Smallholders and spraying contractors need to treat small, steep or wet fields that a tractor can't enter. They buy from farm-equipment dealers, carry the machine in a van or estate car, and repair it themselves between fields with hand tools. We want a folding four-rotor crop sprayer for them, with a 5 L tank.

One person unfolds it without tools. A damaged drive must come off without soldering. It works in rain, dust and spray, from 0 to 40 °C, and lands on stubble.

The dealers already stock two things that it must accept:
- **Drive unit:** motor, speed controller and 584 mm folding propeller. It grips a round arm end of 30 mm, and its leads end in a plug of 15.6 × 8.2 mm. Torque is 1.2 N m rated; thrust is 37 N at 1 N m and 80 N at peak.
- **Battery:** 44.4 V, 8 Ah, 96 × 195 × 55 mm, 2.2 kg.

We are a mid-sized farm-machinery maker with machining, sheet-metal, welding and assembly shops. Our suppliers cast, forge, extrude, print, mould and form metals, plastics, rubber and composites, and make circuit boards.

| Need | Target or limit |
|---|---|
| Volume | 300 a year |
| Liquid carried | 5 L (5 kg), level readable |
| Spray rate | at least 2 L/min |
| Hover from a full charge, tank full | at least 6 min |
| Mass with battery, tank empty | at most 12 kg |
| Packed, propellers on | at most 600 × 600 mm, 550 mm high |
| Upward load at any rotor | 154 N |
| Hard landing, tank full | 3 g |
| Clearance under tank and pipes | at least 60 mm |
| Works cost without battery | at most €2,500 |

# The design

Five kilos of liquid on a craft of about 10 kg makes 15 kg, or 147 N. Each rotor hovers at 37 N and 1 N m, against 1.2 N m rated. Full thrust is 4 × 80 = 320 N, 2.2 times the weight. The given drives are enough, but nothing is left over for a heavy frame.

**Folding past a hanging nozzle**

The propellers are 584 mm across. I put the rotors 520 mm from the centre, so neighbours are 735 mm apart. The packed limit of 600 mm then means that each arm must break near its middle, at 260 mm.

The nozzles hang under the two rear rotors, reaching 215 mm below the arm's axis, and this decides the fold. Folded up, they point outward to a radius of 475 mm, which is 672 mm across the craft. Folded down, they run into the tank. So the arms fold level, about upright pins, all anticlockwise like a pinwheel. At 90° a rotor would still stand 383 mm from the centre, 766 mm across. At 135° it comes in to 219 mm, and the craft packs into about 520 × 485 mm with the blades folded back.

Nothing in the joint keeps a folded arm there. While the craft is lifted into a van, a drive could swing out and hit the carrier or trap fingers in the fold. So a hook-and-loop strap goes round all four drives. The way round is about 1.64 m, and the strap's 1.8 m leave 160 mm to overlap. In flight it is rolled up on the front right leg, where each turn grips the one below.

The 154 N at a rotor puts 40 N m on the fold. If the pin carried that, its bushes, 8 mm apart, would see 5,000 N each, or over 300 MPa on 4 × 4 mm. A side latch leaves the pin in that position. I use a threaded sleeve round the joint instead, which pulls two butt faces together. About the face's edge, 16.65 mm from the axis, 40 N m pulls 2,400 N. On the M35 × 1.5 thread that is about 8 MPa (half the pitch cylinder over 6.1 mm of engaged thread, less what the fold's bevel cuts away). Five turns by hand free the sleeve, and it slides out along the arm. How tight a hand must leave it to keep the faces shut has yet to be calculated, and a shaker must show that its O-ring stops it from working loose.

The plugs inside the joint are 6061, turned and then milled, bonded and screwed into the tubes. The sleeve is 7075, hard anodised because it runs on them. The sleeve's thread is cut 0.1 mm over size for its coat and the plug's 0.1 mm under for play. One 18 mm way runs through both plugs. The drive's plug is 17.6 mm across its corners, so a drive pulls out through the arm unsoldered. Its wires lie in a loose twist in the outer tube, which pays out the 32 to 42 mm that folding takes.

The drive fixes the tube at 30 mm outside. With a 1 mm wall, the moment at the outer clamp's face is 154 N × 394 mm = 61 N m. On 639 mm³ that is 95 MPa. The 10 mm hose hole between the clamps sees about 100 MPa before its local peak, and even three times that is well under 7075's 500 MPa. Carbon would bring the four arms' tubes from 0.39 kg to about 0.22 kg. The mass limit doesn't need that and the cost aim speaks against it, so tubes and plates are 7075: sawn and drilled, or laser-cut, then anodised.

**A body that opens**

A cast hub would need a pattern and then machining at every arm seat. Two flat plates 40 mm apart need neither. Milled clamps grip each arm at 61 and 122 mm from the centre, and a key screw clocks the tube so that the fold pin stands upright. The floor is 2 mm. The top plate is 3 mm, because a hatch takes out its middle. Through the hatch I reach the power board, its six plugs and the battery lugs. The avionics deck lies across it.

Whoever plugs in the battery has both hands near the rear propellers. So from power-up the flight controller blocks all four throttle signals until a safety switch is pressed. The switch sits under the floor at the front left, 38 mm in from the edge. Once the motors are armed the controller ignores it, so that a wet contact can't stop them in the air.

Hovering draws about 50 A through a 70 A battery plug; the 140 A peak is within its 150 A. Each drive's leads peak at 35 A, through a connector that bears 60 A for short times. The canopy is 1.5 mm ASA, vacuum-formed, since one cheap tool serves 300 a year.

**Liquid and battery between the legs**

Tank and battery must sit near the centre. A pack behind the tank would be about 160 mm off. With the tank empty that moves the centre of mass by 2.2 × 160 / 10 = 35 mm, and the rear rotors carry a tenth more. So the pack lies flat on the tank, under the body, and slides out to the rear.

The tank hangs from clamps on four splayed legs. It is natural HDPE, so the level shows through, with marks at 3, 4 and 5 L and about 6 L to the brim. At 300 a year rotomoulding suits the cost aim: its tool is far cheaper than a blow mould, and it makes the deep bay that I want underneath. The bay holds the pump and parts the liquid like a baffle. Both necks are turned and spin-welded on, which spares threads in the tool.

Rotomoulded seats wander with shrinkage. The battery tray therefore has 6.5 mm holes over M4 inserts, and the pump 6 mm ones, under flanged screws. The inserts have flush heads, so a screw clamps metal and can't jack its insert out of the plastic.

The pump gives 3.5 L/min open. Two size 04 tips should pass about 2.6 L/min with 2.2 bar at the pump. The hoses run up beside the rear legs, through the rear arms and down the drop tubes.

The legs are 20 × 1 mm tube. At 3 g a quarter of the full weight is 110 N. At the socket's mouth, 123 mm inboard of the skid, that bends the leg by 13.5 N m: 50 MPa on 270 mm³. One skid landing first doubles that, and the key hole at the tank clamp then sees about 95 MPa before its local peak; 7075 bears three times as much. The fittings are milled or turned 6061, slit where they grip a tube, and the skids end in rubber caps.

**Building and mending**

Arms, legs and tank are built apart. The arm strap, already rolled up, slides on to its leg before the tank clamp does. Arms go between the plates on their key screws, then the board goes in through the hatch. Next come legs and skids, which are pinched on a flat table, then tank, drives and hoses. Canopy, antennas, propellers and battery go on last. With canopy and avionics deck lifted, a drive comes off with five screws and two plugs, plus the hose and nozzle at the rear.

**Against the brief**

- **Volume, 300 a year:** the processes suit it, but the shop hours for 54 machined metal fittings a craft must be added up; only canopy, tank, filler cap and skid caps need forming or moulding tools.
- **5 L, readable:** met, with about 6 L to the brim.
- **Spray rate:** about 2.6 L/min estimated; to be tested.
- **Hover time:** 355 Wh, four fifths used, at 2,200 W gives 7.7 min; to be tested.
- **Mass:** 10 to 11 kg estimated; to be weighed.
- **Packed size:** met, at about 520 × 485 mm of 600 × 600, and 488 mm of 550 high over the antennas.
- **154 N at a rotor:** tube and lock thread hold by the sums above; the plates' bending at the clamps is still to be worked out, and the whole arm, with its glue and clamps, is to be tested.
- **3 g landing:** the leg tube holds; the 2 mm floor at the leg mounts needs its own sum, and the grip of tees, sockets and tank clamps is to be tested.
- **Clearance:** met, 75 mm of the 60 needed, under the outlet elbow.
- **Unfolding without tools, drive change without soldering:** met.
- **Dealers' drive and battery:** met, by 30 mm arm ends and a 118 × 204 mm tray.
- **Weather and spray:** seals, grommets and a varnished board are there; to be tested, also at 0 and 40 °C and on stubble.
- **Works cost:** not costed, which must be done against the €2,500 before release. Aluminium tube and plate, the rotomoulded tank, turned necks and formed canopy serve it.

Some weak spots stay open. Hover takes 1 N m of 1.2, and about 1.1 if someone fills the tank to the brim, which the drives must prove at 40 °C. The folded arms are held only while their strap is on, and it must be rolled up tight before flight, as a loose end could reach a rotor. The folds need a catch and the roll a keeper, which the model lacks. Blade friction depends on thin PTFE washers and has to be measured. The pull-out strength of the tank's inserts also needs a trial. There is no stop button; the transmitter disarms the motors. If the radio fails on the ground, the flight controller is set to stop them by itself. Once the safety switch is pressed, only the disarmed transmitter keeps them still while the hand draws back between the propellers, and again after landing, while someone fills the tank or unplugs the battery. So the controller must delay arming after the press and block the signals again after landing; neither is set yet. Before release, the switch and the automatic stop must both be tried with the propellers off.

design.py (build123d, millimetres) builds the pieces and their assembly, and ends with product, the parts list, where each made piece names the folder of its shop programs. Its other words: bodies: what moves as one, the first standing still; joins: how the copies of a body hold; joints: a tree, each at 0 in the pose drawn; after: joints that move first; holds_by: the pair that keeps a setting, or hand, or load; stops: copies that meet at the end of a range; cables: drawn only; order: each copy with the way it comes from, and how far; show: about six seconds of the product at work; carries: the load of its use; yearly: how many are made in a year; spec: the ratings, loads, sizes and flows of such a product; drives: what moves each axis; tools: tool points with their payload; balances: it walks, flies, swims or balances. Part 1 of 3:

FILE: design.py
"""Folding four-rotor crop sprayer with a 5 L tank. The filler is the front (-y)."""
import functools
import itertools
import math

from build123d import *


UP = (Align.CENTER, Align.CENTER, Align.MIN)
DOWN = (Align.CENTER, Align.CENTER, Align.MAX)
CUT = Mode.SUBTRACT
FLIP, TO_X, TO_FRONT = Rot(180, 0, 0), Rot(0, 90, 0), Rot(90, 0, 0)
M25_CLEAR, M3_CLEAR = 2.9, 3.4  # ISO 273, medium
CLAMP_PLAY = 0.1  # bore over tube in a slit clamp
GLUE_PLAY, RAW_BORE_PLAY = 0.2, 0.3  # glue lines in a machined bore and in a tube as drawn
SLIT = 1.5
LEAD_IN, RAMP = 0.4, 30  # chamfer of a bore; angle of a sliding lead-in
KEY_HOLE = 3.1  # takes the tip of an M3 screw, which locates and clocks a tube

# Body
ARM_Z = 409
ARM_ANGLES = (-45, 45, 135, 225)  # front right, rear right, rear left, front left
SPRAY_ARMS = (45, 135)
PLATE_T = 2
TOP_T = 3  # thicker, for its hatch
DECK_GAP = 40
FLOOR_TOP = ARM_Z - DECK_GAP / 2
FLOOR_Z = FLOOR_TOP - PLATE_T
DECK_Z = FLOOR_TOP + DECK_GAP
DECK_TOP = DECK_Z + TOP_T
BODY_X, BODY_Y, BODY_CORNER, BODY_R = 112, 138, 55, 14  # the canopy's rim: half sizes, corner cut, radius
FLOOR_MARGIN, DECK_MARGIN = 1.5, -5.5
CLAMP_AT = (61, 122)  # along the arm
CLAMP_W, CLAMP_T, CLAMP_GAP, CLAMP_BOLTS = 44, 8, 1, 18.5
SPACERS = [(x, y) for x in (-32, 32) for y in (-116, 116)] + [(-82, 8), (82, 8)]
HATCH, HATCH_CORNER, HATCH_SLOT, HATCH_R = 102, 29, (44, 206), 6  # the board and its plugs are reached through a hatch under the avionics deck
LID_W, LID_L, DRIVER_HOLE = 50, 176, 8
LID_SCREWS = [(x, y) for x in (-27, 27) for y in (-83, 83)]
LID_TOP = DECK_TOP + PLATE_T
HOSE_AT = 108  # where a hose enters its arm
GROMMET_HOLE, MAIN_HOLE, GROMMET_LIP, MEMBRANE = 12, 25, 2, 0.8
PUMP_LEAD_AT = (50, 93)  # the pump's XT60 passes its grommet
SWITCH_AT, SWITCH_HOLE, SWITCH_H, SWITCH_GRIP = (-50, -93), 20, 15, 0.04  # the safety switch is pressed from below, at the front left
SOCKET_Y, SOCKET_SCREWS, SOCKET_FLANGE, SOCKET_SLOT = 112, 16, 7, (21, 12)  # the battery socket covers its slot in the floor

# Canopy
CANOPY_T, CANOPY_DRAFT, CANOPY_EDGE, CANOPY_PLAY = 1.5, 3, 11, 0.3
CANOPY_XS = (0, 16, 30, 42, 51, 57, 62, 67, 72, 78, 86, 100, 125)
CANOPY_YS = (-150, -115, -75, -30, 20, 65, 110, 150)
CANOPY_SHOULDER = (59, 63, 65, 66, 66, 63, 56, 48)  # height over the rim, along y
CANOPY_RIDGE = (0, 3, 10, 14, 14, 11, 4, 0)  # the two ridges over the shoulder, along y
CANOPY_SHARE = (0, 0, 0.04, 0.2, 0.52, 0.85, 1, 0.76, 0.32, 0.05, -0.02, -0.06, -0.15)  # of the ridge's height, across
ARCH_W, ARCH_AT, LEAD_NOTCH, LEAD_NOTCH_Z, LEAD_NOTCH_Y = 31.5, 137, 7, 2.5, -20
BLOCK, BLOCK_X, CANOPY_SCREW_Y = 10, 104.9, 7  # square bar that the canopy is screwed to

# Arms; the fold plane is x = 0 of the plugs and the sleeve
ARM_D, ARM_WALL = 30, 1
ARM_START, FOLD_AT, ARM_END, ROTOR_AT = 54, 260, 475, 520
FOLD, PIN_Y, PIN_D, PIN_L = 135, 11, 4, 20
PIN_HOLE, PIN_M6 = 3.99, 0.008  # reamed hole; the dowel's mean size over nominal
KNUCKLE_R, KNUCKLE_BLEND, KNUCKLE_ROOM, TONGUE, TONGUE_PLAY = 4.2, 2.6, 6.6, 12, 0.1
BUSH_D, BUSH_L, BUSH_GRIP = 5.5, 4, 0.02  # one at each end of the tongue
SPIGOT_D, SPIGOT_L = ARM_D - 2 * ARM_WALL - RAW_BORE_PLAY, 27
MOUTH_D, MOUTH_Y, MOUTH_R = 18, -3.5, 1  # one straight cable way, which an XT60 passes, with rounded mouths
LOCK_D, LOCK_PITCH, PILOT_D = 35, 1.5, 33.3  # M35 x 1.5 - 6H/6g (ISO 965) after anodising
LOCK_UNDER, LOCK_OVER = 0.1, 0.1  # on diameter: the plug's thread is cut under basic size for play, the sleeve's over it for its hard coat
COLLAR_BACK, COLLAR_FRONT, THREAD_BACK, THREAD_FRONT = -23.5, -18, -15.6, -8
SEAL_BORE, SEAL_CORD = 32.8, 1.5  # O-ring 32 x 1.5 as fitted; squeezed by a fifth, it brakes the sleeve for three turns
STUB_D, LAND, FLANGE_BACK, FLANGE_FRONT, FLANGE_LEAD = 31, 4, 13, 15.5, 0.3
TUBE_SCREW, DRIVE_KEY, TUBE_DRAIN, TUBE_DRAIN_D = 20, 33, 15, 10  # from the tube's ends
SLEEVE_D, SLEEVE_BAND_D, SLEEVE_BACK, SLEEVE_FRONT, SLEEVE_BAND = 40, 38, -22.5, 18, 7
SLEEVE_MOUTH, SLEEVE_SEAL_D, SLEEVE_BORE, SLEEVE_LIP, SLEEVE_THREAD, SLEEVE_RELIEF = 36.4, 35.2, 33.5, 31, (-15, -7.5), 3
FLUTES, FLUTE_D, FLUTE_DEPTH = 18, 8, 0.8
INNER_L = FOLD_AT + COLLAR_BACK - ARM_START
OUTER_L = ARM_END - FOLD_AT - FLANGE_FRONT
CSK_D, CSK_H = 6.72, 1.86  # ISO 10642 M3

# Landing gear; stations are measured up the leg from the skid's axis
TRACK, LEG_Y, SPLAY = 440, 46, 20.6
LEG_D, LEG_WALL, SKID_D, SKID_WALL, SKID_L = 20, 1, 16, 1, 380
FOOT_D, FOOT_L, FOOT_DEPTH, FOOT_GRIP = 28, 26, 20, 0.6
BARREL_D, BLEND = 23.5, 4.2
TEE_L, TEE_FLATS, LEG_START, TEE_BOLT, TEE_PINCH = 38, 22.6, 19, 30, 13.5
TEE_LEG_SEAT, TEE_SKID_SEAT = LEG_D + 0.3, SKID_D + 0.05  # one slit serves both, and closes on the skid before the leg stops it
HANGER_AT, HANGER_L, TAB_X, TAB_W, TAB_THREAD = 272, 24, 24, 10, 9
HANGER_KEY, HANGER_KEY_RELIEF = 8.5, 6  # a set screw through the tab into the leg: its height, and the plain length of its hole
EAR_X, EAR_W, EAR_SCREW, HANGER_SCREWS = 19.5, 10, 15.9, (-6.5, 6.5)
SOCKET_AT, SOCKET_DEPTH, SOCKET_BARREL, SOCKET_EAR, SOCKET_PINCH = 350, 24, 26, 13, (3.5, 9.5)
SAW_D, SAW_X, SAW_END = 40, 28.5, 10  # the slitting saw's run-out in the socket
HEAD_W, HEAD_L, HEAD_PLAY, FORK_LEAD_IN = 14, 30, 0.1, 0.8
MOUNT_X, MOUNT_L, MOUNT_W, MOUNT_T, MOUNT_SCREWS = 84, 46, 38, 4, (39, 30)
CHEEK_L, CHEEK_W, CHEEK_H, CHEEK_R, CHEEK_SCREWS, CHEEK_DROP = 32, 25, 12, 4, 10, 7.5
LEG_L = SOCKET_AT + SOCKET_DEPTH - LEG_START

# Antenna stands
STAND_X, STAND_Y, STAND_LEAN, STAND_TOP = 121, -10, 27, 468
POST_D, POST_IN, DISC_D, DISC_X = 5, 3, 48, 9
BRACKET_T, BRACKET_W, BRACKET_L, BRACKET_STUB, BRACKET_SCREWS = 7, 9, 27, 9, (15, 23)
POST_RUN = (STAND_TOP - BRACKET_T - FLOOR_Z) / math.cos(math.radians(STAND_LEAN))

# Tank
TANK_WALL, TANK_R = 3, 8
TANK_BOTTOM, TANK_KNEE, TANK_WAIST, TANK_SEAT, TANK_TOP = 138, 190, 222, 255, 292
TANK_SECTION = [(53, TANK_BOTTOM), (126, TANK_WAIST), (116, TANK_SEAT + 2), (104, TANK_TOP)]
TANK_Y, TANK_FACE, TANK_SIDE, TANK_KEEL = 135, 80, 84, 115  # half length; half width of the ends; half lengths of side and bottom
CHANNEL_W, CHANNEL_DEPTH, CHANNEL_SLOPE, NOTCH_W, NOTCH_DEPTH = 102, 8, 0.7, 34, 10
BOSS_D, BOSS_H, BOSS_Y = 28, 5, 108  # with a spare insert
BAY_W, BAY_FRONT, BAY_ROOF, BAY_DRAFT, BAY_R = 70, -35, 245, 1.5, 6  # the pump's bay, which also parts the liquid as a baffle
LEVELS, TICK_X, TICK_RUN, TICK_W, TICK_DEPTH, TICK_SAW = (233, 251, 267), -57, 12, 2, 0.5, 63  # marks for 3, 4 and 5 L, engraved in the rear face
NOSE_R, NOSE_CHIN, NOSE_TOP, NOSE_BACK = 49, 260, 300, -122
FILLER_Y, FILLER_Z, FILLER_LEAN, FILLER_D, FILLER_L, FILLER_BORE, FILLER_PITCH = -195, 290, 15, 70, 28, 56, 3
FILLER_HOLE, FILLER_FLANGE, FILLER_THREAD, NECK_FLANGE_T, TANK_BLEND = 62, 75, 18, 2.5, 4  # the necks are turned and spin-welded
SUMP_Y, SUMP_D, SUMP_Z, SUMP_TOP_D, SUMP_TOP, SUMP_R = -88, 56, 123, 68, 133, 6
OUTLET_D, OUTLET_L, OUTLET_BORE, OUTLET_PITCH = 38, 15, 20, 2
OUTLET_HOLE, OUTLET_FLANGE, OUTLET_THREAD, OUTLET_CORE = 25, 44, 9, 35.4
CAP_ALLOWANCE = 0.12  # M70 x 3 and M38 x 2 - 6H/6g (ISO 965): on diameter, the necks' threads are cut under basic size and the caps' over it
FILLER_FLATS, OUTLET_FLATS = 71, 40  # the spin welder drives each flange by two flats
BOLT_X, BOLT_SLOT, POCKET_X, POCKET_W, POCKET_FLARE = 110, 7, 99, 30, 8
TAB_POCKET_X = 97  # the wall stays clear of the clamps' tabs on the widest tank
LIMITER_D, LIMITER_WALL, LIMITER_L = 6, 0.8, TANK_SEAT - TANK_WAIST  # the tank bolts tighten on these sleeves
INSERT_D, INSERT_L, INSERT_HOLE = 5, 8, 10  # M4, heat-set into blind seats instead of moulded in
INSERT_GRIP, INSERT_HEAD, INSERT_HEAD_T, INSERT_RECESS = 0.08, 8, 0.8, 8.5  # the knurl melts its way in; tray and pump are clamped on the flush heads
TRAY_CLEAR, PUMP_CLEAR = 6.5, 6  # wide holes under flanged screws, as the inserts move with the tank's shrinkage; the pump is ordered with them
TRAY_SCREWS = [(x, y) for x in (-78, 78) for y in (-LEG_Y, LEG_Y)]
PUMP_Y, PUMP_DROP = 92, 29
PUMP_HOLES = [(x, y) for x in (-28, 76) for y in (-21, 21)]  # clear of head and motor
PUMP_SCREWS = [(y, PUMP_Y - x) for x, y in PUMP_HOLES]
CAP_D, CAP_H, CAP_T, CAP_RIBS, VENT_D, VENT_BORE = 86, 31, 2.5, 40, 4, 2
CAP_SEAT, CAP_SEAT_BORE, CAP_THREAD, CAP_RELIEF = 28, 60, 16.5, 5
GASKET_SHEET, GASKET_T = 2, 1.65  # free and squeezed
FILLER_GASKET, OUTLET_GASKET = (FILLER_BORE + 6, FILLER_D - 1), (OUTLET_BORE + 2, OUTLET_D - 1)
DRAIN_D, DRAIN_FLOOR, DRAIN_SKIRT, DRAIN_RELIEF, G14_D, G14_PITCH = 48, 8, 13.5, 4, 13.16, 1.337  # outlet cap with a G1/4 port
DRAIN_BAND_D, DRAIN_BAND, DRAIN_FLUTES, DRAIN_FLUTE_DEPTH = 44, 5, 12, 1.5
TRAY_W, TRAY_L, STRAP_Y, STRAP_W, STRAP_T = 118, 204, (-74, 74), 20, 1.2
ARM_STRAP_L, ARM_STRAP_AT = 1800, 150  # goes round the four folded arms; in flight it is rolled up on a leg, at that station
ARM_STRAP_D = 2 * math.sqrt(LEG_D ** 2 / 4 + ARM_STRAP_L * STRAP_T / math.pi)
BATTERY, BATTERY_PAD_W, BATTERY_LEAD_X = (96, 195, 55), 24, 18

# Drives, about the rotor's axis at the height of the arm's
MOTOR_D, MOUNT_LOW, MOUNT_HIGH, MOUNT_PAD, BELL_TOP = 70, -17, 7, -23, 33.5
GRIP_BACK, GRIP_D, GRIP_SCREWS, GRIP_EAR = -88, 34, (-82, -73), 19.5
SHAFT_D, BEARING_D, BEARING_W, BEARINGS_AT = 8, 19, 6, (9, 20.5)  # 698-2RS
STATOR_D, STACK, SLOTS, POLES = 61, (12, 26), 24, 28
HUB_FLOOR, HUB_GAP, HUB_PLATE, HUB_W, HUB_WAIST, BLADE_AT, HUB_SCREWS, WASHER_T = 7, 9.6, 3.5, 20, 14, 22, 7, 0.8
PIVOT_D, PIVOT_SEAT, PIVOT_THREAD, BLADE_EYE, HUB_PILOT, HUB_PILOT_H = 6, 2.5, 5, 8, 8, 3  # the pivot bolt's shank lies in both plates
WASHER_FREE = 0.85  # the PTFE washers before the pivot bolt squeezes them
BLADE_ROOT = HUB_GAP - 2 * WASHER_T
BLADE_Z = BELL_TOP + HUB_FLOOR + HUB_GAP / 2
BLADE_ROWS = [(14, 18, 6, 2, 0), (32, 28, 6, 14, 2), (58, 52, 5, 19, 9), (100, 52, 4, 15, 8), (160, 43, 3.2, 11, 5), (220, 32, 2.4, 8, 2), (258, 23, 1.8, 7, 1), (270, 12, 1.2, 7, 3)]  # span, chord, thickness, pitch, sweep
DROP_FLANGE, DROP_FLANGE_T, DROP_PCD, DROP_HUB, DROP_HUB_L, DROP_IN = 34, 3, 26.5, 19, 50, 42
DROP_D, DROP_WALL, DROP_L, NOZZLE_IN = 14, 1, 123, 15
DROP_KEY, DROP_KEY_TURN, HOSE_D, HOSE_WAY = 7, 135, 6, 18  # key screws, from the mouths of flange and nozzle; the hose and its way out of the mount

# Power board and avionics
BOARD_T, BOARD_POST, BOARD_X, BOARD_Y, BOARD_TONGUE = 1.6, 15, 32, 74, 17
BOARD_SCREWS = [(-26.5, 0), (26.5, 0), (0, -48), (0, 48)]
BOARD_Z = FLOOR_TOP + BOARD_POST
BOARD_TOP = BOARD_Z + BOARD_T
TERMINAL_X, TERMINAL_W, TERMINAL_H, TERMINAL_PITCH, TERMINAL_PIN_HOLE = 8.5, 10, 8.5, 4.435, 1.85  # M5 screw terminals on nine pins
LUG_T, LUG_L, LUG_BARREL = 1.1, 16, 7  # ring lug M5, 10 mm2
XT60_W, XT60_L, XT60_H, XT60_NOSE, XT60_PLUG = 15.6, 17.2, 8.2, 7.7, 8
XT60_PIN_BACK, XT60_PITCH, XT60_PIN_HOLE = 15.35, 7.2, 2.7  # AMASS XT60PW
OUTLETS = [(a, (BOARD_X + BOARD_TONGUE) / math.sqrt(2)) for a in ARM_ANGLES] + [(90, BOARD_Y), (-90, BOARD_Y)]  # direction and edge: four drives, pump, regulator
CONTROLLER, PAD_T = (44, 66, 12), 2
REGULATOR, REGULATOR_Y, RECEIVER, RECEIVER_Y = (50, 28, 12), -62, (40, 24, 10), 62


def polar(radius, angle):
    return radius * math.cos(math.radians(angle)), radius * math.sin(math.radians(angle))


def ramp(first, second):
    """The length of a lead-in between two diameters."""
    return abs(first - second) / 2 / math.tan(math.radians(RAMP))


def arm_place(angle):
    return Pos(0, 0, ARM_Z) * Rot(0, 0, angle)


def leg_place(turn, y):
    """At the skid's axis, z up the leg and x outboard."""
    return Rot(0, 0, turn) * Pos(TRACK / 2, y, FOOT_D / 2) * Rot(0, -SPLAY, 0)


def on_leg(x, z, station):
    """A point of the upright craft, as a fitting at that station of the right leg has it."""
    spot = ((leg_place(0, 0) * Pos(0, 0, station)).inverse() * Pos(x, 0, z)).position
    return spot.X, spot.Z


def mirrored(half):
    return [*half, *((-x, y) for x, y in reversed(half))]


def inner_corners(sketch, radius):
    """The corners where ears meet a barrel of that radius."""
    return [v for v in sketch.vertices() if abs(math.hypot(v.X, v.Y) - radius) < 1e-4 and abs(v.Y) > 1]


LEGS = [(turn, y) for turn in (0, 180) for y in (-LEG_Y, LEG_Y)]
CLAMP_HOLES = [tuple((Rot(0, 0, a) * Pos(r, y)).position)[:2] for a in ARM_ANGLES for r in CLAMP_AT for y in (-CLAMP_BOLTS, CLAMP_BOLTS)]
MOUNT_HOLES = [[(s * (MOUNT_X + way * MOUNT_SCREWS[0] / 2), y + v * MOUNT_SCREWS[1] / 2) for s in (1, -1) for y in (-LEG_Y, LEG_Y) for v in (-1, 1)] for way in (-1, 1)]
STAND_HOLES = [(s * (STAND_X - x), STAND_Y) for s in (1, -1) for x in BRACKET_SCREWS]
SOCKET_HOLES = [(-SOCKET_SCREWS, SOCKET_Y), (SOCKET_SCREWS, SOCKET_Y)]
CLAMP_CENTRES = [[polar(r, a) for a in ARM_ANGLES] for r in CLAMP_AT]
GROMMETS = [polar(HOSE_AT, a) for a in SPRAY_ARMS]
FLOOR_HOLES = CLAMP_HOLES + CLAMP_CENTRES[0] + CLAMP_CENTRES[1] + MOUNT_HOLES[0] + MOUNT_HOLES[1] + STAND_HOLES + SPACERS + LID_SCREWS + BOARD_SCREWS + SOCKET_HOLES
BOARD_CORNERS = mirrored([(BOARD_TONGUE, -BOARD_Y), (BOARD_TONGUE, -BOARD_X), (BOARD_X, -BOARD_TONGUE), (BOARD_X, BOARD_TONGUE), (BOARD_TONGUE, BOARD_X), (BOARD_TONGUE, BOARD_Y)])
FILLER = Pos(0, FILLER_Y, FILLER_Z) * Rot(FILLER_LEAN, 0, 0)
OUTLET = Pos(0, SUMP_Y, SUMP_Z)


# ---------------------------------------------------------------- body

def body_outline(margin):
    with BuildSketch() as outline:
        Rectangle(2 * BODY_X, 2 * BODY_Y)
        chamfer(outline.vertices(), BODY_CORNER)
        fillet(outline.vertices(), BODY_R)
        if margin:
            offset(amount=margin)
    return outline.sketch


def make_bottom_plate():
    with BuildPart() as plate:
        with BuildSketch():
            add(body_outline(FLOOR_MARGIN))
            with Locations(*FLOOR_HOLES):
                Circle(M3_CLEAR / 2, mode=CUT)
            with Locations(*GROMMETS):
                Circle(GROMMET_HOLE / 2, mode=CUT)
            with Locations(PUMP_LEAD_AT):
                Circle(MAIN_HOLE / 2, mode=CUT)
            with Locations(SWITCH_AT):
                Circle(SWITCH_HOLE / 2, mode=CUT)
            with Locations((0, SOCKET_Y)):
                SlotOverall(*SOCKET_SLOT, mode=CUT)
        extrude(amount=PLATE_T)
    return plate.part


def hatch():
    with BuildSketch() as opening:
        Rectangle(HATCH, HATCH)
        chamfer(opening.vertices(), HATCH_CORNER)
        Rectangle(*HATCH_SLOT)
        fillet(opening.vertices(), HATCH_R)
    return opening.sketch


def make_top_plate():
    with BuildPart() as plate:
        with BuildSketch():
            add(body_outline(DECK_MARGIN))
            with Locations(*CLAMP_HOLES, *CLAMP_CENTRES[0], *CLAMP_CENTRES[1], *SPACERS, *LID_SCREWS):
                Circle(M3_CLEAR / 2, mode=CUT)
            with Locations(*SOCKET_HOLES):
                Circle(DRIVER_HOLE / 2, mode=CUT)
            add(hatch(), mode=CUT)
        extrude(amount=TOP_T)
    return plate.part


def make_avionics_deck():
    with BuildPart() as deck:
        with BuildSketch() as plan:
            Rectangle(LID_W, LID_L)
            ears_x, ears_y = LID_SCREWS[-1]
            with GridLocations(0, 2 * ears_y, 1, 2):
                SlotCenterToCenter(2 * ears_x, LID_L - 2 * ears_y)
            fillet([v for v in plan.vertices() if abs(v.X) < ears_x - 1 and abs(v.Y) < ears_y], 1.5)
            with Locations(*LID_SCREWS):
                Circle(M3_CLEAR / 2, mode=CUT)
        extrude(amount=PLATE_T)
    return deck.part


def make_arm_clamp():
    with BuildPart() as clamp:
        with BuildSketch():
            with Locations((0, -CLAMP_GAP / 2)):
                Rectangle(CLAMP_W, (DECK_GAP - CLAMP_GAP) / 2, align=(Align.CENTER, Align.MAX))
            Circle(ARM_D / 2, mode=CUT)
        extrude(amount=CLAMP_T / 2, both=True)
        with BuildSketch(Plane.XZ):
            with GridLocations(2 * CLAMP_BOLTS, 0, 2, 1):
                Circle(1.6)
            Circle(1.5)  # M3: holds the half on its plate
        extrude(amount=DECK_GAP / 2, mode=CUT)
    return clamp.part


BLOCK_HOLE_X = MOUNT_X + MOUNT_SCREWS[0] / 2 - BLOCK_X


def make_canopy_block():  # nut bar of a leg mount's outer screws
    with BuildPart() as block:
        Box(BLOCK, MOUNT_W, BLOCK)
        with Locations((BLOCK_HOLE_X, 0)), GridLocations(0, MOUNT_SCREWS[1], 1, 2):
            Cylinder(1.5, BLOCK, mode=CUT)
        with Locations((0, -CANOPY_SCREW_Y), (0, CANOPY_SCREW_Y)):
            Cylinder(1.5, BLOCK, rotation=(0, 90, 0), mode=CUT)
    return block.part


@functools.cache
def canopy_form(inset, below=0):
    """The canopy as a solid, that far inside its skin; z = 0 is the rim."""
    across = [(-x, s) for x, s in zip(CANOPY_XS[:0:-1], CANOPY_SHARE[:0:-1])] + list(zip(CANOPY_XS, CANOPY_SHARE))
    crown = Face.make_surface_from_array_of_points(
        [[Vector(x, y, shoulder + ridge * share) for x, share in across] for y, shoulder, ridge in zip(CANOPY_YS, CANOPY_SHOULDER, CANOPY_RIDGE)], tol=0.05, min_deg=3)
    if inset:
        way = -math.copysign(inset, crown.normal_at(0.5, 0.5).Z)
        crown = Face.make_surface_from_array_of_points([[crown.position_at(u / 12, v / 60) + crown.normal_at(u / 12, v / 60) * way for v in range(61)] for u in range(13)], tol=0.05, min_deg=3)
    with BuildPart() as form:
        with BuildSketch(Plane.XY.offset(-below)):
            add(body_outline(below * math.tan(math.radians(CANOPY_DRAFT)) - inset))
        extrude(amount=100, taper=CANOPY_DRAFT)
        add(Solid.extrude(crown, (0, 0, 100)), mode=CUT)
        fillet(form.faces().sort_by(Axis.Z)[-1].edges(), CANOPY_EDGE - inset)
    return form.part


ARCHES = [Rot(0, 0, angle) * Pos(ARCH_AT, 0, ARM_Z - FLOOR_TOP) * Rot(0, CANOPY_DRAFT, 0) for angle in ARM_ANGLES]
CANOPY_HOLES = [(LEAD_NOTCH_Y, LEAD_NOTCH_Z, LEAD_NOTCH), *((side * (LEG_Y + CANOPY_SCREW_Y), BLOCK / 2, M3_CLEAR) for side in (1, -1))]  # antenna lead, screws


def arch_outline():
    with BuildSketch() as outline:
        SlotCenterPoint((0, -ARCH_W / 2), (0, 0), ARCH_W)
    return outline.sketch


def make_canopy():
    with BuildPart() as canopy:
        add(canopy_form(0))
        add(canopy_form(CANOPY_T, 1), mode=CUT)
        split(bisect_by=Plane.XY.offset(CANOPY_PLAY))
        for place in ARCHES:
            extrude(place * (Plane.YZ * arch_outline()), 10, both=True, mode=CUT)
        with BuildSketch(Plane.YZ):
            for y, z, diameter in CANOPY_HOLES:
                with Locations((y, z)):
                    Circle(diameter / 2)
        extrude(amount=BODY_X, both=True, mode=CUT)
    return canopy.part


def board_outline():
    with BuildSketch() as outline:
        Polygon(*BOARD_CORNERS, align=None)
        fillet(outline.vertices(), 2)
    return outline.sketch


def make_power_board():
    with BuildPart() as board:
        with BuildSketch():
            add(board_outline())
            with Locations(*BOARD_SCREWS):
                Circle(1.6, mode=CUT)
            with GridLocations(2 * TERMINAL_X, 0, 2, 1), GridLocations(TERMINAL_PITCH, TERMINAL_PITCH, 3, 3):
                Circle(TERMINAL_PIN_HOLE / 2, mode=CUT)
            with Locations(*(Rot(0, 0, a) * Pos(edge - XT60_PIN_BACK, 0) for a, edge in OUTLETS)), GridLocations(0, XT60_PITCH, 1, 2):
                Circle(XT60_PIN_HOLE / 2, mode=CUT)
        extrude(amount=BOARD_T)
    return board.part


# ---------------------------------------------------------------- arms

def tube(diameter, wall, length):
    with BuildPart() as stock:
        with BuildSketch(Plane.YZ):
            Circle(diameter / 2)
            Circle(diameter / 2 - wall, mode=CUT)
        extrude(amount=length)
    return stock.part


def tube_screw_places(x):
    return [Pos(x, 0, 0) * Rot(turn, 0, 0) * Pos(0, 0, ARM_D / 2) for turn in (0, 180)]


HOSE_HOLE, HOSE_HOLE_X = 10, HOSE_AT - ARM_START


def make_inner_tube():
    with BuildPart() as arm:
        add(tube(ARM_D, ARM_WALL, INNER_L))
        with Locations(*tube_screw_places(INNER_L - TUBE_SCREW)):
            CounterSinkHole(1.5, CSK_D / 2, 5, 90)
        with Locations((HOSE_HOLE_X, 0, 0)):
            Cylinder(HOSE_HOLE / 2, ARM_D, align=DOWN, mode=CUT)
        with Locations((CLAMP_AT[0] - ARM_START, 0, 0)):
            Cylinder(KEY_HOLE / 2, ARM_D, align=DOWN, mode=CUT)
    return arm.part


def make_outer_tube():
    with BuildPart() as arm:
        add(tube(ARM_D, ARM_WALL, OUTER_L))
        with Locations(*tube_screw_places(TUBE_SCREW)):
            CounterSinkHole(1.5, CSK_D / 2, 5, 90)
        with Locations((OUTER_L - TUBE_DRAIN, 0, 0)):
            Cylinder(TUBE_DRAIN_D / 2, ARM_D, align=DOWN, mode=CUT)
        with Locations((OUTER_L - DRIVE_KEY, 0, 0)):
            Cylinder(KEY_HOLE / 2, ARM_D, align=UP, mode=CUT)
    return arm.part


def turned(profile, axis=Axis.X):
    """A body of revolution from (station, diameter) pairs."""
    with BuildPart() as body:
        with BuildSketch(Plane.XY if axis == Axis.X else Plane.ZX):
            Polygon(*((s, d / 2) for s, d in profile), align=None)
        revolve(axis=axis)
    return body.part


def hinge_outline(way):
    """A plug seen along its pin: the butt face, the knuckle, and the bevel on which the folded arm stops. way: -1 root, 1 tip."""
    run, rise = polar(60, (180 - FOLD) / 2)
    with BuildSketch() as outline:
        Polygon((0, -LOCK_D), (0, PIN_Y), (way * run, PIN_Y + rise), (way * run, -LOCK_D), align=None)
        with Locations((0, PIN_Y)):
            Circle(KNUCKLE_R)
        fillet([v for v in outline.vertices() if abs(math.hypot(v.X, v.Y - PIN_Y) - KNUCKLE_R) < 1e-4 and way * v.X > -1e-4 and v.X < KNUCKLE_R - 1e-4], KNUCKLE_BLEND)
    return outline.sketch


ROOT_END, TIP_END = COLLAR_BACK - SPIGOT_L, FLANGE_FRONT + SPIGOT_L
ROOT_PROFILE = [(ROOT_END, SPIGOT_D - 1), (ROOT_END + 0.5, SPIGOT_D), (COLLAR_BACK, SPIGOT_D), (COLLAR_BACK, LOCK_D - 1), (COLLAR_BACK + 0.5, LOCK_D),
                (COLLAR_FRONT, LOCK_D), (COLLAR_FRONT, SEAL_BORE), (THREAD_BACK, SEAL_BORE), (THREAD_BACK, LOCK_D), (THREAD_FRONT - 0.85, LOCK_D), (THREAD_FRONT, PILOT_D), (KNUCKLE_R, PILOT_D)]
TIP_PROFILE = [(-KNUCKLE_R, PILOT_D), (LAND, PILOT_D), (LAND + ramp(PILOT_D, STUB_D), STUB_D), (FLANGE_BACK - ramp(PILOT_D, STUB_D), STUB_D), (FLANGE_BACK, PILOT_D),
               (FLANGE_FRONT - ramp(2 * FLANGE_LEAD, 0), PILOT_D), (FLANGE_FRONT, PILOT_D - 2 * FLANGE_LEAD), (FLANGE_FRONT, SPIGOT_D), (TIP_END - 0.5, SPIGOT_D), (TIP_END, SPIGOT_D - 1)]


def cable_way(end):
    """From the butt face, where its edge is rounded, to the spigot's end."""
    way, r = math.copysign(1, end), MOUTH_D / 2
    with BuildPart() as bore:
        with BuildSketch():
            Polygon((end, 0), (end, r + LEAD_IN), (end - way * LEAD_IN, r), (0, r), (0, r + MOUTH_R), (-way * KNUCKLE_R, r + MOUTH_R), (-way * KNUCKLE_R, 0), align=None)
            with Locations((way * MOUTH_R / 2, r + MOUTH_R / 2)):
                Rectangle(MOUTH_R, MOUTH_R)
            with Locations((way * MOUTH_R, r + MOUTH_R)):
                Circle(MOUTH_R, mode=CUT)
        revolve(axis=Axis.X)
    return bore.part


def make_root_plug():
    with BuildPart() as plug:
        add(turned([*ROOT_PROFILE, (KNUCKLE_R, 0), (ROOT_END, 0)]))
        extrude(hinge_outline(-1), LOCK_D, both=True, mode=Mode.INTERSECT)
        with Locations((-KNUCKLE_ROOM, 0, 0)):  # fork
            Box(LOCK_D, LOCK_D, TONGUE + TONGUE_PLAY, align=(Align.MIN, Align.MIN, Align.CENTER), mode=CUT)
        with Locations((0, MOUTH_Y)):
            add(cable_way(ROOT_END), mode=CUT)
        with Locations((0, PIN_Y)):
            Cylinder(PIN_HOLE / 2, LOCK_D, mode=CUT)
        with Locations(*tube_screw_places(COLLAR_BACK - TUBE_SCREW)):
            CounterSinkHole(1.5, CSK_D / 2, 8, 90)
    return plug.part


def make_tip_plug():
    with BuildPart() as plug:
        add(turned([*TIP_PROFILE, (TIP_END, 0), (-KNUCKLE_R, 0)]))
        extrude(hinge_outline(1), LOCK_D, both=True, mode=Mode.INTERSECT)
        with Locations((0, PIN_Y, TONGUE / 2), (0, PIN_Y, -TONGUE / 2 - LOCK_D)):  # room for the fork
            Cylinder(KNUCKLE_ROOM, LOCK_D, align=UP, mode=CUT)
        with Locations((0, MOUTH_Y)):
            add(cable_way(TIP_END), mode=CUT)
        with Locations((0, PIN_Y)):
            Cylinder(BUSH_D / 2, LOCK_D, mode=CUT)
        with Locations(*tube_screw_places(FLANGE_FRONT + TUBE_SCREW)):
            CounterSinkHole(1.5, CSK_D / 2, 8, 90)
    return plug.part


SLEEVE_OUTSIDE = [(SLEEVE_BACK, SLEEVE_BAND_D - 0.4), (SLEEVE_BACK + 0.2, SLEEVE_BAND_D), (SLEEVE_BACK + SLEEVE_BAND, SLEEVE_BAND_D), (SLEEVE_BACK + SLEEVE_BAND + 1, SLEEVE_D),
                  (SLEEVE_FRONT - 2, SLEEVE_D), (SLEEVE_FRONT, SLEEVE_D - 4)]
SLEEVE_ENTRY = [(SLEEVE_BACK, SLEEVE_MOUTH), (SLEEVE_BACK + ramp(SLEEVE_MOUTH, SLEEVE_SEAL_D), SLEEVE_SEAL_D), (SLEEVE_THREAD[0] - ramp(SLEEVE_SEAL_D, LOCK_D), SLEEVE_SEAL_D)]
RELIEF_RAMP = [(SLEEVE_THREAD[1] + SLEEVE_RELIEF, SLEEVE_SEAL_D), (SLEEVE_THREAD[1] + SLEEVE_RELIEF + ramp(SLEEVE_SEAL_D, SLEEVE_BORE), SLEEVE_BORE)]


def make_lock_sleeve():
    """Mouth, thread and relief each lead in, so that it rides up on the tip plug's flange."""
    start, end = SLEEVE_THREAD
    with BuildPart() as sleeve:
        add(turned([*SLEEVE_OUTSIDE[::-1], *SLEEVE_ENTRY, (start, LOCK_D), (end, LOCK_D), (end, SLEEVE_SEAL_D), *RELIEF_RAMP,
                    (FLANGE_FRONT, SLEEVE_BORE), (FLANGE_FRONT, SLEEVE_LIP), (SLEEVE_FRONT, SLEEVE_LIP)]))
        with BuildSketch(Plane.YZ):
            with PolarLocations((SLEEVE_D + FLUTE_D) / 2 - FLUTE_DEPTH, FLUTES):
                Circle(FLUTE_D / 2)
        extrude(amount=-SLEEVE_BACK, both=True, mode=CUT)
    return sleeve.part


# ---------------------------------------------------------------- landing gear

def make_leg():
    with BuildPart() as leg:
        add(tube(LEG_D, LEG_WALL, LEG_L))
        with Locations((TEE_BOLT - LEG_START, 0, 0)):
            Cylinder(M25_CLEAR / 2, LEG_D, mode=CUT)
        with Locations((HANGER_AT + HANGER_KEY - LEG_START, 0, 0)):
            Cylinder(KEY_HOLE / 2, LEG_D, align=UP, mode=CUT)
    return leg.part


def make_skid():
    return tube(SKID_D, SKID_WALL, SKID_L)


FOOT_PROFILE = [(0.5, 0), (0.5, 14), (0, 15), (0, 20), (1, 22.5), (7, 24), (7, FOOT_D - 1.5), (8, FOOT_D), (17, FOOT_D), (18, FOOT_D - 1.5), (18, 23), (25, 22), (FOOT_L, 20)]


def make_skid_cap():
    with BuildPart() as cap:
        add(turned([*FOOT_PROFILE, (FOOT_L, 0)], Axis.Z))
        with Locations((0, 0, FOOT_L)):
            Cylinder((SKID_D - FOOT_GRIP) / 2, FOOT_DEPTH, align=DOWN, mode=CUT)
    return cap.part


def make_tee():
    with BuildPart() as tee:
        with BuildSketch(Plane.XZ):
            Circle(BARREL_D / 2)
            Rectangle(BARREL_D, TEE_L, align=(Align.CENTER, Align.MIN))
            split(bisect_by=Plane.YZ)
        revolve(axis=Axis.Z)
        Box(TEE_FLATS, 2 * BARREL_D, 4 * TEE_L, mode=Mode.INTERSECT)
        with Locations((0, 0, TEE_L)):
            CounterSinkHole(TEE_LEG_SEAT / 2, TEE_LEG_SEAT / 2 + LEAD_IN, TEE_L - LEG_START, 90)
        Cylinder(TEE_SKID_SEAT / 2, 2 * BARREL_D, rotation=(90, 0, 0), mode=CUT)
        Box(SLIT, 2 * BARREL_D, TEE_L, align=UP, mode=CUT)
        with Locations((0, 0, TEE_BOLT)):
            Cylinder(M25_CLEAR / 2, BARREL_D, rotation=(0, 90, 0), mode=CUT)
        with Locations((0, 0, TEE_PINCH)):
            Cylinder(1.25, BARREL_D, rotation=(0, 90, 0), mode=CUT)
            Cylinder(M25_CLEAR / 2, BARREL_D, rotation=(0, 90, 0), align=UP, mode=CUT)
    return tee.part


def pinch_holes(x, stations):
    """M2.5: clear in the front ear, tapped in the rear one."""
    with BuildPart() as holes:
        with Locations(*((x, 0, z) for z in stations)):
            Cylinder(1.25, BARREL_D, rotation=(90, 0, 0))
            Cylinder(M25_CLEAR / 2, BARREL_D, rotation=(90, 0, 0), align=UP)
    return holes.part


TAB_SEAT = Pos(on_leg(BOLT_X, TANK_SEAT, HANGER_AT)[0], 0, on_leg(BOLT_X, TANK_SEAT, HANGER_AT)[1]) * Rot(0, SPLAY, 0)


def make_tank_clamp():
    with BuildPart() as clamp:
        with BuildSketch() as plan:
            Circle(BARREL_D / 2)
            Rectangle(EAR_X, EAR_W, align=(Align.MIN, Align.CENTER))
            Rectangle(TAB_X, TAB_W, align=(Align.MAX, Align.CENTER))
            fillet(inner_corners(plan, BARREL_D / 2), BLEND)
        extrude(amount=HANGER_L / 2, both=True)
        with Locations((0, 0, HANGER_L / 2)):
            CounterSinkHole((LEG_D + CLAMP_PLAY) / 2, (LEG_D + CLAMP_PLAY) / 2 + LEAD_IN, HANGER_L, 90)
        Box(EAR_X, SLIT, HANGER_L, align=(Align.MIN, Align.CENTER, Align.CENTER), mode=CUT)
        add(pinch_holes(EAR_SCREW, HANGER_SCREWS), mode=CUT)
        with Locations(TAB_SEAT):  # level seat for the tank, and its M4 hole
            Box(4 * TAB_X, 4 * TAB_X, HANGER_L, align=DOWN, mode=CUT)
            Cylinder(2, TAB_THREAD, align=UP, mode=CUT)
            Cylinder(1.65, TAB_THREAD + 2.5, align=UP, mode=CUT)
        with Locations(Pos(-TAB_X, 0, HANGER_KEY) * TO_X):
            Cylinder(1.5, TAB_X, align=UP, mode=CUT)
            Cylinder(1.6, HANGER_KEY_RELIEF, align=UP, mode=CUT)
    return clamp.part


HEAD_TOP = FLOOR_Z - MOUNT_T
HEAD_HOLES = [on_leg(MOUNT_X + x, HEAD_TOP - CHEEK_DROP, SOCKET_AT) for x in (-CHEEK_SCREWS, CHEEK_SCREWS)]


def socket_side():
    neck = -BARREL_D / 2 - 1.5
    with BuildSketch() as side:
        Polygon((BARREL_D / 2 + 1, 0), (BARREL_D / 2 + 1, SOCKET_BARREL), on_leg(MOUNT_X + HEAD_L / 2, HEAD_TOP, SOCKET_AT), on_leg(MOUNT_X - HEAD_L / 2, HEAD_TOP, SOCKET_AT),
                on_leg(MOUNT_X - HEAD_L / 2, HEAD_TOP - CHEEK_H - 1, SOCKET_AT), (neck, SOCKET_BARREL + 1), (neck, SOCKET_EAR + 3), (-EAR_X, SOCKET_EAR), (-EAR_X, 0), align=None)
        fillet([v for v in side.vertices() if abs(v.X - neck) < 1e-4], BLEND)
    return side.sketch


def socket_plan():
    with BuildSketch() as plan:
        Circle(BARREL_D / 2)
        Rectangle(EAR_X, EAR_W, align=(Align.MAX, Align.CENTER))
        fillet(inner_corners(plan, BARREL_D / 2), BLEND)
    return plan.sketch


def make_leg_socket():
    with BuildPart() as socket:
        extrude(socket_plan(), SOCKET_BARREL, dir=(0, 0, 1))
        with Locations((0, 0, SOCKET_BARREL)):
            Box(2 * HEAD_L, HEAD_W, HEAD_L, align=UP)
        extrude(Plane.XZ * socket_side(), BARREL_D, both=True, mode=Mode.INTERSECT)
        with Locations(Rot(180, 0, 0)):
            CounterSinkHole((LEG_D + CLAMP_PLAY) / 2, (LEG_D + CLAMP_PLAY) / 2 + LEAD_IN, SOCKET_DEPTH, 90)
        with BuildSketch(Plane.XZ):
            SlotCenterPoint((-SAW_X, 0), (-SAW_X, SAW_END), SAW_D)
        extrude(amount=SLIT / 2, both=True, mode=CUT)
        add(pinch_holes(-EAR_SCREW, SOCKET_PINCH), mode=CUT)
        with BuildSketch(Plane.XZ):
            with Locations(*HEAD_HOLES):
                Circle(1.6)
        extrude(amount=HEAD_W, both=True, mode=CUT)
    return socket.part


def make_leg_mount():
    with BuildPart() as mount:
        with BuildSketch():
            RectangleRounded(MOUNT_L, MOUNT_W, 3)
            with GridLocations(*MOUNT_SCREWS, 2, 2):
                Circle(M3_CLEAR / 2, mode=CUT)
        extrude(amount=MOUNT_T)
        Box(CHEEK_L, CHEEK_W, CHEEK_H, align=DOWN)
        fillet(mount.edges().filter_by(Axis.Y).group_by(Axis.Z)[0], CHEEK_R)
        Box(CHEEK_L, HEAD_W + HEAD_PLAY, CHEEK_H, align=DOWN, mode=CUT)
        with BuildSketch(Plane.YZ):  # lead-in
            Polygon(*mirrored([((HEAD_W + HEAD_PLAY) / 2 + FORK_LEAD_IN, -CHEEK_H), ((HEAD_W + HEAD_PLAY) / 2, FORK_LEAD_IN - CHEEK_H)]), align=None)
        extrude(amount=CHEEK_L, both=True, mode=CUT)
        with Locations(*((x, 0, -CHEEK_DROP) for x in (-CHEEK_SCREWS, CHEEK_SCREWS))):
            Cylinder(1.5, CHEEK_W, rotation=(90, 0, 0), mode=CUT)
            Cylinder(1.6, CHEEK_W, rotation=(90, 0, 0), align=UP, mode=CUT)
    return mount.part


# ---------------------------------------------------------------- antenna stands

POST_SEAT = Pos(0, 0, -BRACKET_T) * Rot(0, STAND_LEAN, 0)


def make_stand_bracket():
    with BuildPart() as bracket:
        with BuildSketch(Plane.XZ) as side:
            Rectangle(BRACKET_L, BRACKET_T, align=(Align.MIN, Align.MAX))
            with Locations(Pos(0, -BRACKET_T) * Rot(0, 0, -STAND_LEAN) * Pos(0, -BRACKET_STUB)):
                Rectangle(BRACKET_W, 3 * BRACKET_STUB, align=(Align.CENTER, Align.MIN))
            Rectangle(4 * BRACKET_L, BRACKET_L, align=(Align.CENTER, Align.MIN), mode=CUT)
            fillet([v for v in side.vertices() if abs(v.Y + BRACKET_T) < 1e-4 and v.X < BRACKET_L / 2], 2.2)
        extrude(amount=BRACKET_W / 2, both=True)
        with Locations(POST_SEAT * Pos(0, 0, POST_IN)):
            Cylinder((POST_D + GLUE_PLAY) / 2, POST_IN + BRACKET_STUB, align=DOWN, mode=CUT)
        with Locations(*((x, 0) for x in BRACKET_SCREWS)):
            Cylinder(1.5, BRACKET_T, align=DOWN, mode=CUT)
    return bracket.part


POST_L = round(POST_RUN) + 2 * POST_IN - 1


def make_stand_post():
    with BuildPart() as post:
        Cylinder(POST_D / 2, POST_L)
    return post.part


DISC_HOLES = [(x - DISC_X, 0) for x in BRACKET_SCREWS]


def make_antenna_disc():
    with BuildPart() as disc:
        with BuildSketch():
            Circle(DISC_D / 2)
            with Locations(*DISC_HOLES):
                Circle(M3_CLEAR / 2, mode=CUT)
        extrude(amount=PLATE_T)
    return disc.part

# ---------------------------------------------------------------- tank

def rounded(corners, radius, grow):
    """The convex body through those corners, its edges rounded and its faces moved out by grow."""
    with BuildPart() as core:
        ConvexPolyhedron(corners, align=Align.NONE)
        for face in core.faces():
            split(bisect_by=Plane(face).offset(-radius), keep=Keep.BOTTOM)
        offset(amount=radius + grow)
    return core.part


def tank_hull(inset):
    (keel_x, _), (waist_x, _), *upper = TANK_SECTION
    corner = (TANK_Y - TANK_SIDE) / (waist_x - TANK_FACE)
    quarter = [(keel_x, TANK_KEEL, TANK_BOTTOM), (TANK_FACE, TANK_Y, TANK_KNEE), (TANK_FACE, TANK_Y, TANK_TOP), (waist_x, TANK_SIDE, TANK_WAIST),
               *((x, TANK_SIDE + (waist_x - x) * corner, z) for x, z in upper)]
    return rounded([(u * x, v * y, z) for x, y, z in quarter for u in (-1, 1) for v in (-1, 1)], TANK_R, -inset)


def tank_nose(inset):
    tip = FILLER_Y - NOSE_R
    slope = math.tan(math.radians(FILLER_LEAN))
    chin = (NOSE_CHIN - TANK_KNEE - 6) / (tip + TANK_Y)
    back = NOSE_BACK + 20
    with BuildPart() as nose:
        with BuildSketch(Plane.YZ):
            Polygon((tip - 10, NOSE_CHIN - 10 * chin), (back, NOSE_CHIN + (back - tip) * chin), (back, NOSE_TOP - 20), (NOSE_BACK, NOSE_TOP),
                    (FILLER_Y + (NOSE_TOP - FILLER_Z) / slope, NOSE_TOP), (tip - 10, FILLER_Z - (NOSE_R + 10) * slope), align=None)
            offset(amount=-TANK_R, kind=Kind.INTERSECTION)
        extrude(amount=NOSE_R, both=True)
        with BuildSketch():
            SlotCenterPoint((0, 0), (0, FILLER_Y), 2 * (NOSE_R - TANK_R))
        extrude(amount=NOSE_TOP, mode=Mode.INTERSECT)
        offset(amount=TANK_R - inset)
    return nose.part


def tank_sump(inset):
    with BuildPart() as sump:
        with Locations((0, SUMP_Y)):
            add(turned([(SUMP_Z, 0), (SUMP_Z, SUMP_D), (SUMP_TOP, SUMP_TOP_D), (TANK_KNEE, SUMP_TOP_D), (TANK_KNEE, 0)], Axis.Z))
        fillet(sump.edges().filter_by(GeomType.CIRCLE).sort_by(Axis.Z)[:2], SUMP_R)
        if inset:
            offset(amount=-inset)
    return sump.part


def tank_pocket(level, way, inset):
    """Recess for a clamp's tab (way 1) or a bolt's head (way -1), on the right side."""
    wall = TAB_POCKET_X if way > 0 else POCKET_X
    with BuildPart() as pocket:
        with BuildSketch(Plane.XY.offset(level - way * inset)):
            with Locations((wall - inset, 0)):
                Rectangle(POCKET_X, POCKET_W + 2 * inset, align=(Align.MIN, Align.CENTER))
        with BuildSketch(Plane.XY.offset(level + way * 100)):
            with Locations((wall - POCKET_FLARE - inset, 0)):
                Rectangle(POCKET_X, POCKET_W + 2 * (POCKET_FLARE + inset), align=(Align.MIN, Align.CENTER))
        loft(ruled=True)
        fillet(pocket.edges(), 4 + inset)
    return pocket.part


def insert_seat(inset):  # blind
    with BuildPart() as seat:
        Cylinder(INSERT_D / 2, 2 * INSERT_HOLE)
        with Locations((0, 0, -INSERT_HEAD_T)):  # flared recess for the head
            Cone(INSERT_RECESS / 2, INSERT_RECESS / 2 + 2 * INSERT_HEAD_T / math.tan(math.radians(RAMP)), 2 * INSERT_HEAD_T, align=UP)
        if inset:
            offset(amount=inset)
    return seat.part


def tank_channel(width, depth, inset):
    """A trough along the top, open to the rear; width is that of its floor."""
    return rounded([(u * (width / 2 + rise * CHANNEL_SLOPE), y, TANK_TOP - depth + rise) for rise in (0, 30) for u in (-1, 1) for y in (NOSE_BACK + 14 + depth * 2 - rise, 2 * TANK_Y)], 6, inset)


def tank_bay(inset):
    deep = BAY_ROOF - SUMP_Z
    flare = deep * math.tan(math.radians(BAY_DRAFT))
    return rounded([(u * (BAY_W / 2 + k * flare), y, BAY_ROOF - k * deep) for k in (0, 1) for u in (-1, 1) for y in (BAY_FRONT - k * flare, 2 * TANK_Y)], BAY_R, inset)


BOSS_TOP = TANK_TOP - CHANNEL_DEPTH - NOTCH_DEPTH + BOSS_H
INSERTS = [*(Pos(x, y, TANK_TOP) for x, y in TRAY_SCREWS), *(Pos(x, y, BAY_ROOF) * FLIP for x, y in PUMP_SCREWS), Pos(0, BOSS_Y, BOSS_TOP)]


@functools.cache
def tank_form(inset):
    """The tank as a solid, that far inside its skin."""
    with BuildPart() as form:
        add(tank_hull(inset))
        for width, depth in ((CHANNEL_W, CHANNEL_DEPTH), (NOTCH_W, CHANNEL_DEPTH + NOTCH_DEPTH)):
            add(tank_channel(width, depth, inset), mode=CUT)
            if not inset:
                fillet(form.edges(Select.NEW), TANK_BLEND)
        with Locations((0, BOSS_Y, BOSS_TOP - inset)):
            Cone(BOSS_D / 2 - 0.4 * inset, BOSS_D / 2 - 0.4 * inset - BOSS_H, BOSS_H, align=DOWN)
        add(tank_bay(inset), mode=CUT)
        fillet(form.edges(Select.NEW), BAY_R - inset)
        add(tank_nose(inset))
        fillet(form.edges(Select.NEW), TANK_BLEND + inset)
        add(tank_sump(inset))
        fillet(form.edges(Select.NEW), TANK_BLEND + inset)
        for level, way in ((TANK_SEAT, 1), (TANK_WAIST, -1)):
            with Locations(*(Rot(0, 0, turn) * Pos(0, y) for turn, y in LEGS)):
                add(tank_pocket(level, way, inset), mode=CUT)
            fillet(form.edges(Select.NEW), TANK_BLEND - inset)
        with BuildSketch(Plane.XY.offset(TANK_WAIST - 1)):  # the bolts lie in open grooves
            with Locations(*(Rot(0, 0, turn) * Pos(BOLT_X + 20, y) for turn, y in LEGS)):
                SlotCenterToCenter(40, BOLT_SLOT + 2 * inset)
        extrude(amount=TANK_SEAT - TANK_WAIST + 2, mode=CUT)
        with Locations(*INSERTS):
            add(insert_seat(inset), mode=CUT)
    return form.part


def make_tank():
    with BuildPart() as tank:
        add(tank_form(0))
        add(tank_form(TANK_WALL), mode=CUT)
        with Locations(FILLER):
            Cylinder(FILLER_HOLE / 2, 4 * TANK_WALL, mode=CUT)
        with Locations(OUTLET):
            Cylinder(OUTLET_HOLE / 2, 4 * TANK_WALL, mode=CUT)
        with BuildSketch(*(Plane.XY.offset(z) for z in LEVELS)):
            with Locations((TICK_X, TANK_Y + TICK_SAW / 2 - TICK_DEPTH)):
                SlotCenterToCenter(TICK_RUN, TICK_SAW)
        extrude(amount=TICK_W / 2, both=True, mode=CUT)
    return tank.part


def make_tank_sleeve():
    return tube(LIMITER_D, LIMITER_WALL, LIMITER_L)


def neck_foot(hole, flange):
    """Spigot and flange of a neck; z = 0 is the tank's skin."""
    return [(-TANK_WALL, hole - 1), (0.5 - TANK_WALL, hole), (0, hole), (0, flange), (NECK_FLANGE_T, flange)]


FILLER_PROFILE = [*neck_foot(FILLER_HOLE, FILLER_FLANGE), (NECK_FLANGE_T, FILLER_D), (FILLER_L - 0.5, FILLER_D), (FILLER_L, FILLER_D - 1)]
OUTLET_PROFILE = [*neck_foot(OUTLET_HOLE, OUTLET_FLANGE), (NECK_FLANGE_T, OUTLET_CORE), (OUTLET_L - OUTLET_THREAD, OUTLET_CORE), (OUTLET_L - OUTLET_THREAD, OUTLET_D),
                  (OUTLET_L - 0.5, OUTLET_D), (OUTLET_L, OUTLET_D - 1)]


def neck(profile, bore, flats):
    with BuildPart() as part:
        add(turned([*profile, (profile[-1][0], bore), (-TANK_WALL, bore)], Axis.Z))
        Box(flats, 2 * flats, 2 * flats, mode=Mode.INTERSECT)
    return part.part


def make_filler_neck():
    return neck(FILLER_PROFILE, FILLER_BORE, FILLER_FLATS)


def make_outlet_neck():
    return neck(OUTLET_PROFILE, OUTLET_BORE, OUTLET_FLATS)


def make_filler_cap():
    """z = 0 is its rim."""
    with BuildPart() as cap:
        Cone(CAP_D / 2, CAP_D / 2 - 0.6, CAP_H, align=UP)
        fillet(cap.edges().sort_by(Axis.Z)[-1], 3.5)
        with PolarLocations(CAP_D / 2 - 1.8, CAP_RIBS):  # grip
            Cone(2.3, 1.55, CAP_H - 4, align=UP)
        Cone(CAP_D / 2 - 2, CAP_D / 2 - 2.6, CAP_H - CAP_T, align=UP, mode=CUT)
        mouth, relief = CAP_SEAT - CAP_THREAD, CAP_SEAT - CAP_RELIEF
        add(turned([(CAP_H - CAP_T, CAP_SEAT_BORE), (CAP_SEAT, CAP_SEAT_BORE), (CAP_SEAT, FILLER_D + 0.4), (relief, FILLER_D + 0.4), (relief, FILLER_D), (mouth, FILLER_D),
                    (mouth, FILLER_D + 5), (CAP_H - CAP_T, FILLER_D + 5.4)], Axis.Z))  # gasket seat and threaded inner skirt
        with BuildSketch(Plane.XY.offset(CAP_H)):  # two shallow panels in the top
            Circle(CAP_D / 2 - 9)
            Rectangle(CAP_D, 14, mode=CUT)
        extrude(amount=-0.6, mode=CUT)
        Cylinder(VENT_D / 2, CAP_H, align=UP, mode=CUT)  # vent
    return cap.part


DRAIN_OUTSIDE = [(-DRAIN_FLOOR, DRAIN_BAND_D - 2), (1 - DRAIN_FLOOR, DRAIN_BAND_D), (DRAIN_BAND - DRAIN_FLOOR, DRAIN_BAND_D), (DRAIN_BAND + 2 - DRAIN_FLOOR, DRAIN_D),
                 (DRAIN_SKIRT - 0.5, DRAIN_D), (DRAIN_SKIRT, DRAIN_D - 1)]


def make_outlet_cap():
    """z = 0 is the seat of its gasket."""
    with BuildPart() as cap:
        add(turned([(-DRAIN_FLOOR, G14_D), *DRAIN_OUTSIDE, (DRAIN_SKIRT, OUTLET_D), (DRAIN_RELIEF, OUTLET_D), (DRAIN_RELIEF, OUTLET_D + 0.4), (0, OUTLET_D + 0.4), (0, G14_D)], Axis.Z))
        with PolarLocations((DRAIN_D + FLUTE_D) / 2 - DRAIN_FLUTE_DEPTH, DRAIN_FLUTES):  # grip
            Cylinder(FLUTE_D / 2, 2 * DRAIN_SKIRT, mode=CUT)
    return cap.part


def ring(bore, outside, thick):
    with BuildPart() as part:
        Cylinder(outside / 2, thick, align=UP)
        Cylinder(bore / 2, thick, align=UP, mode=CUT)
    return part.part


def make_battery_tray():
    with BuildPart() as tray:
        with BuildSketch() as plan:
            RectangleRounded(TRAY_W, TRAY_L, 10)
            with GridLocations(0, 2 * LEG_Y, 1, 2):
                SlotCenterToCenter(2 * TRAY_SCREWS[-1][0], 18)
            fillet([v for v in plan.vertices() if abs(abs(v.X) - TRAY_W / 2) < 1e-4 and abs(abs(abs(v.Y) - LEG_Y) - 9) < 1e-4], 5)
            with Locations(*TRAY_SCREWS):
                Circle(TRAY_CLEAR / 2, mode=CUT)
            with Locations(*((u * (BATTERY[0] / 2 + 1), y) for u in (-1, 1) for y in STRAP_Y)):
                SlotOverall(STRAP_W + 6, 4, rotation=90, mode=CUT)
            with GridLocations(0, BATTERY[1] + STRAP_W, 1, 2):  # the long strap lies in these notches, against the pack's ends
                RectangleRounded(STRAP_W + 4, STRAP_W, 1.5, mode=CUT)
            for way in (-1, 1):  # herringbone of cooling slots
                with Locations((way * 22, 0)), GridLocations(0, 20, 1, 6):
                    SlotOverall(38, 11, rotation=way * 30, mode=CUT)
        extrude(amount=PLATE_T)
    return tray.part


DROP_PROFILE = [(0, DROP_FLANGE), (-DROP_FLANGE_T, DROP_FLANGE), (-DROP_FLANGE_T, DROP_HUB), (1 - DROP_HUB_L, DROP_HUB), (-DROP_HUB_L, DROP_HUB - 2)]
DROP_HOLES = [polar(DROP_PCD / 2, a) for a in (0, 90, 180, 270)]
PAD_TURN = 45  # of the mount's four holes; it sets a nozzle's fan across the track
PAD_HOLES = [polar(DROP_PCD / 2, PAD_TURN + a) for a in (0, 90, 180, 270)]
FLANGE_KEY = Rot(0, 0, DROP_KEY_TURN) * Pos(DROP_HUB / 2, 0, DROP_KEY - DROP_HUB_L) * TO_X


def make_drop_flange():
    bore, way = DROP_D + GLUE_PLAY, DROP_D - 2 * DROP_WALL
    with BuildPart() as flange:
        add(turned([*DROP_PROFILE, (-DROP_HUB_L, bore + 0.8), (0.4 - DROP_HUB_L, bore), (DROP_IN - DROP_HUB_L, bore), (DROP_IN - DROP_HUB_L, way), (-1, way), (0, way + 2)], Axis.Z))
        with Locations(*DROP_HOLES):
            Cylinder(M3_CLEAR / 2, DROP_FLANGE_T, align=DOWN, mode=CUT)
        with Locations(FLANGE_KEY):
            Cylinder(1.5, DROP_HUB / 2, align=DOWN, mode=CUT)
    return flange.part


DROP_TUBE_KEYS = (DROP_IN - DROP_KEY, DROP_L - NOZZLE_IN + DROP_KEY)


def make_drop_tube():
    with BuildPart() as drop:
        add(tube(DROP_D, DROP_WALL, DROP_L))
        with Locations(*((x, 0, 0) for x in DROP_TUBE_KEYS)):
            Cylinder(KEY_HOLE / 2, DROP_D, align=UP, mode=CUT)
    return drop.part


def make_filler_gasket():
    return ring(*FILLER_GASKET, GASKET_SHEET)


def make_outlet_gasket():
    return ring(*OUTLET_GASKET, GASKET_SHEET)


# ---------------------------------------------------------------- standard parts

def screw(d, length, head="cap"):
    """ISO 4762 "cap", ISO 7380 "button", ISO 7380-2 "flanged" or ISO 10642 "countersunk"."""
    key = {2.5: 2, 3: 2.5, 4: 3, 5: 3.5}[d] - 0.5 * (head != "cap")
    wide = {2.5: 4.5, 3: 5.5, 4: 7, 5: 8.5}[d]
    top = {"cap": [(0, d), (0, wide), (0.9 * d, wide), (d, wide - 0.2 * d)],
           "button": [(0, d), (0, 1.9 * d), (0.08 * d, 1.9 * d), (0.3 * d, 1.6 * d), (0.55 * d, 0.9 * d)],
           "flanged": [(0, d), (0, 2.35 * d), (0.2 * d, 2.35 * d), (0.2 * d, 1.8 * d), (0.4 * d, 1.45 * d), (0.55 * d, 0.9 * d)],
           "countersunk": [(-CSK_H, d), (0, CSK_D)]}[head]
    return socketed([(-length, 0), (-length, 0.76 * d), (0.12 * d - length, d), *top, (top[-1][0], 0)], key, 0.4 * d)


def socketed(profile, key, deep):
    """A turned screw with a hexagon socket in its top."""
    with BuildPart() as part:
        add(turned(profile, Axis.Z))
        with BuildSketch(Plane.XY.offset(profile[-1][0])):
            RegularPolygon(key / 2, 6, major_radius=False)
        extrude(amount=-deep, mode=CUT)
    return part.part


def set_screw(d, length):
    """ISO 4026."""
    return socketed([(-length, 0), (-length, d - 1), (0.5 - length, d), (0, d), (0, 0)], d / 2, 2)


def hexagon(flats, high, bore, collar=0):
    with BuildPart() as part:
        with BuildSketch():
            RegularPolygon(flats / 2, 6, major_radius=False)
        extrude(amount=high)
        if collar:
            Cylinder(flats / 2 - 0.2, high + collar, align=UP)
        Cylinder(bore / 2, high + collar, align=UP, mode=CUT)
    return part.part


def make_fold_pin():
    d = PIN_D + PIN_M6
    return turned([(0, 0), (0, d - 0.8), (0.4, d), (PIN_L - 0.4, d), (PIN_L, d - 0.8), (PIN_L, 0)], Axis.Z)
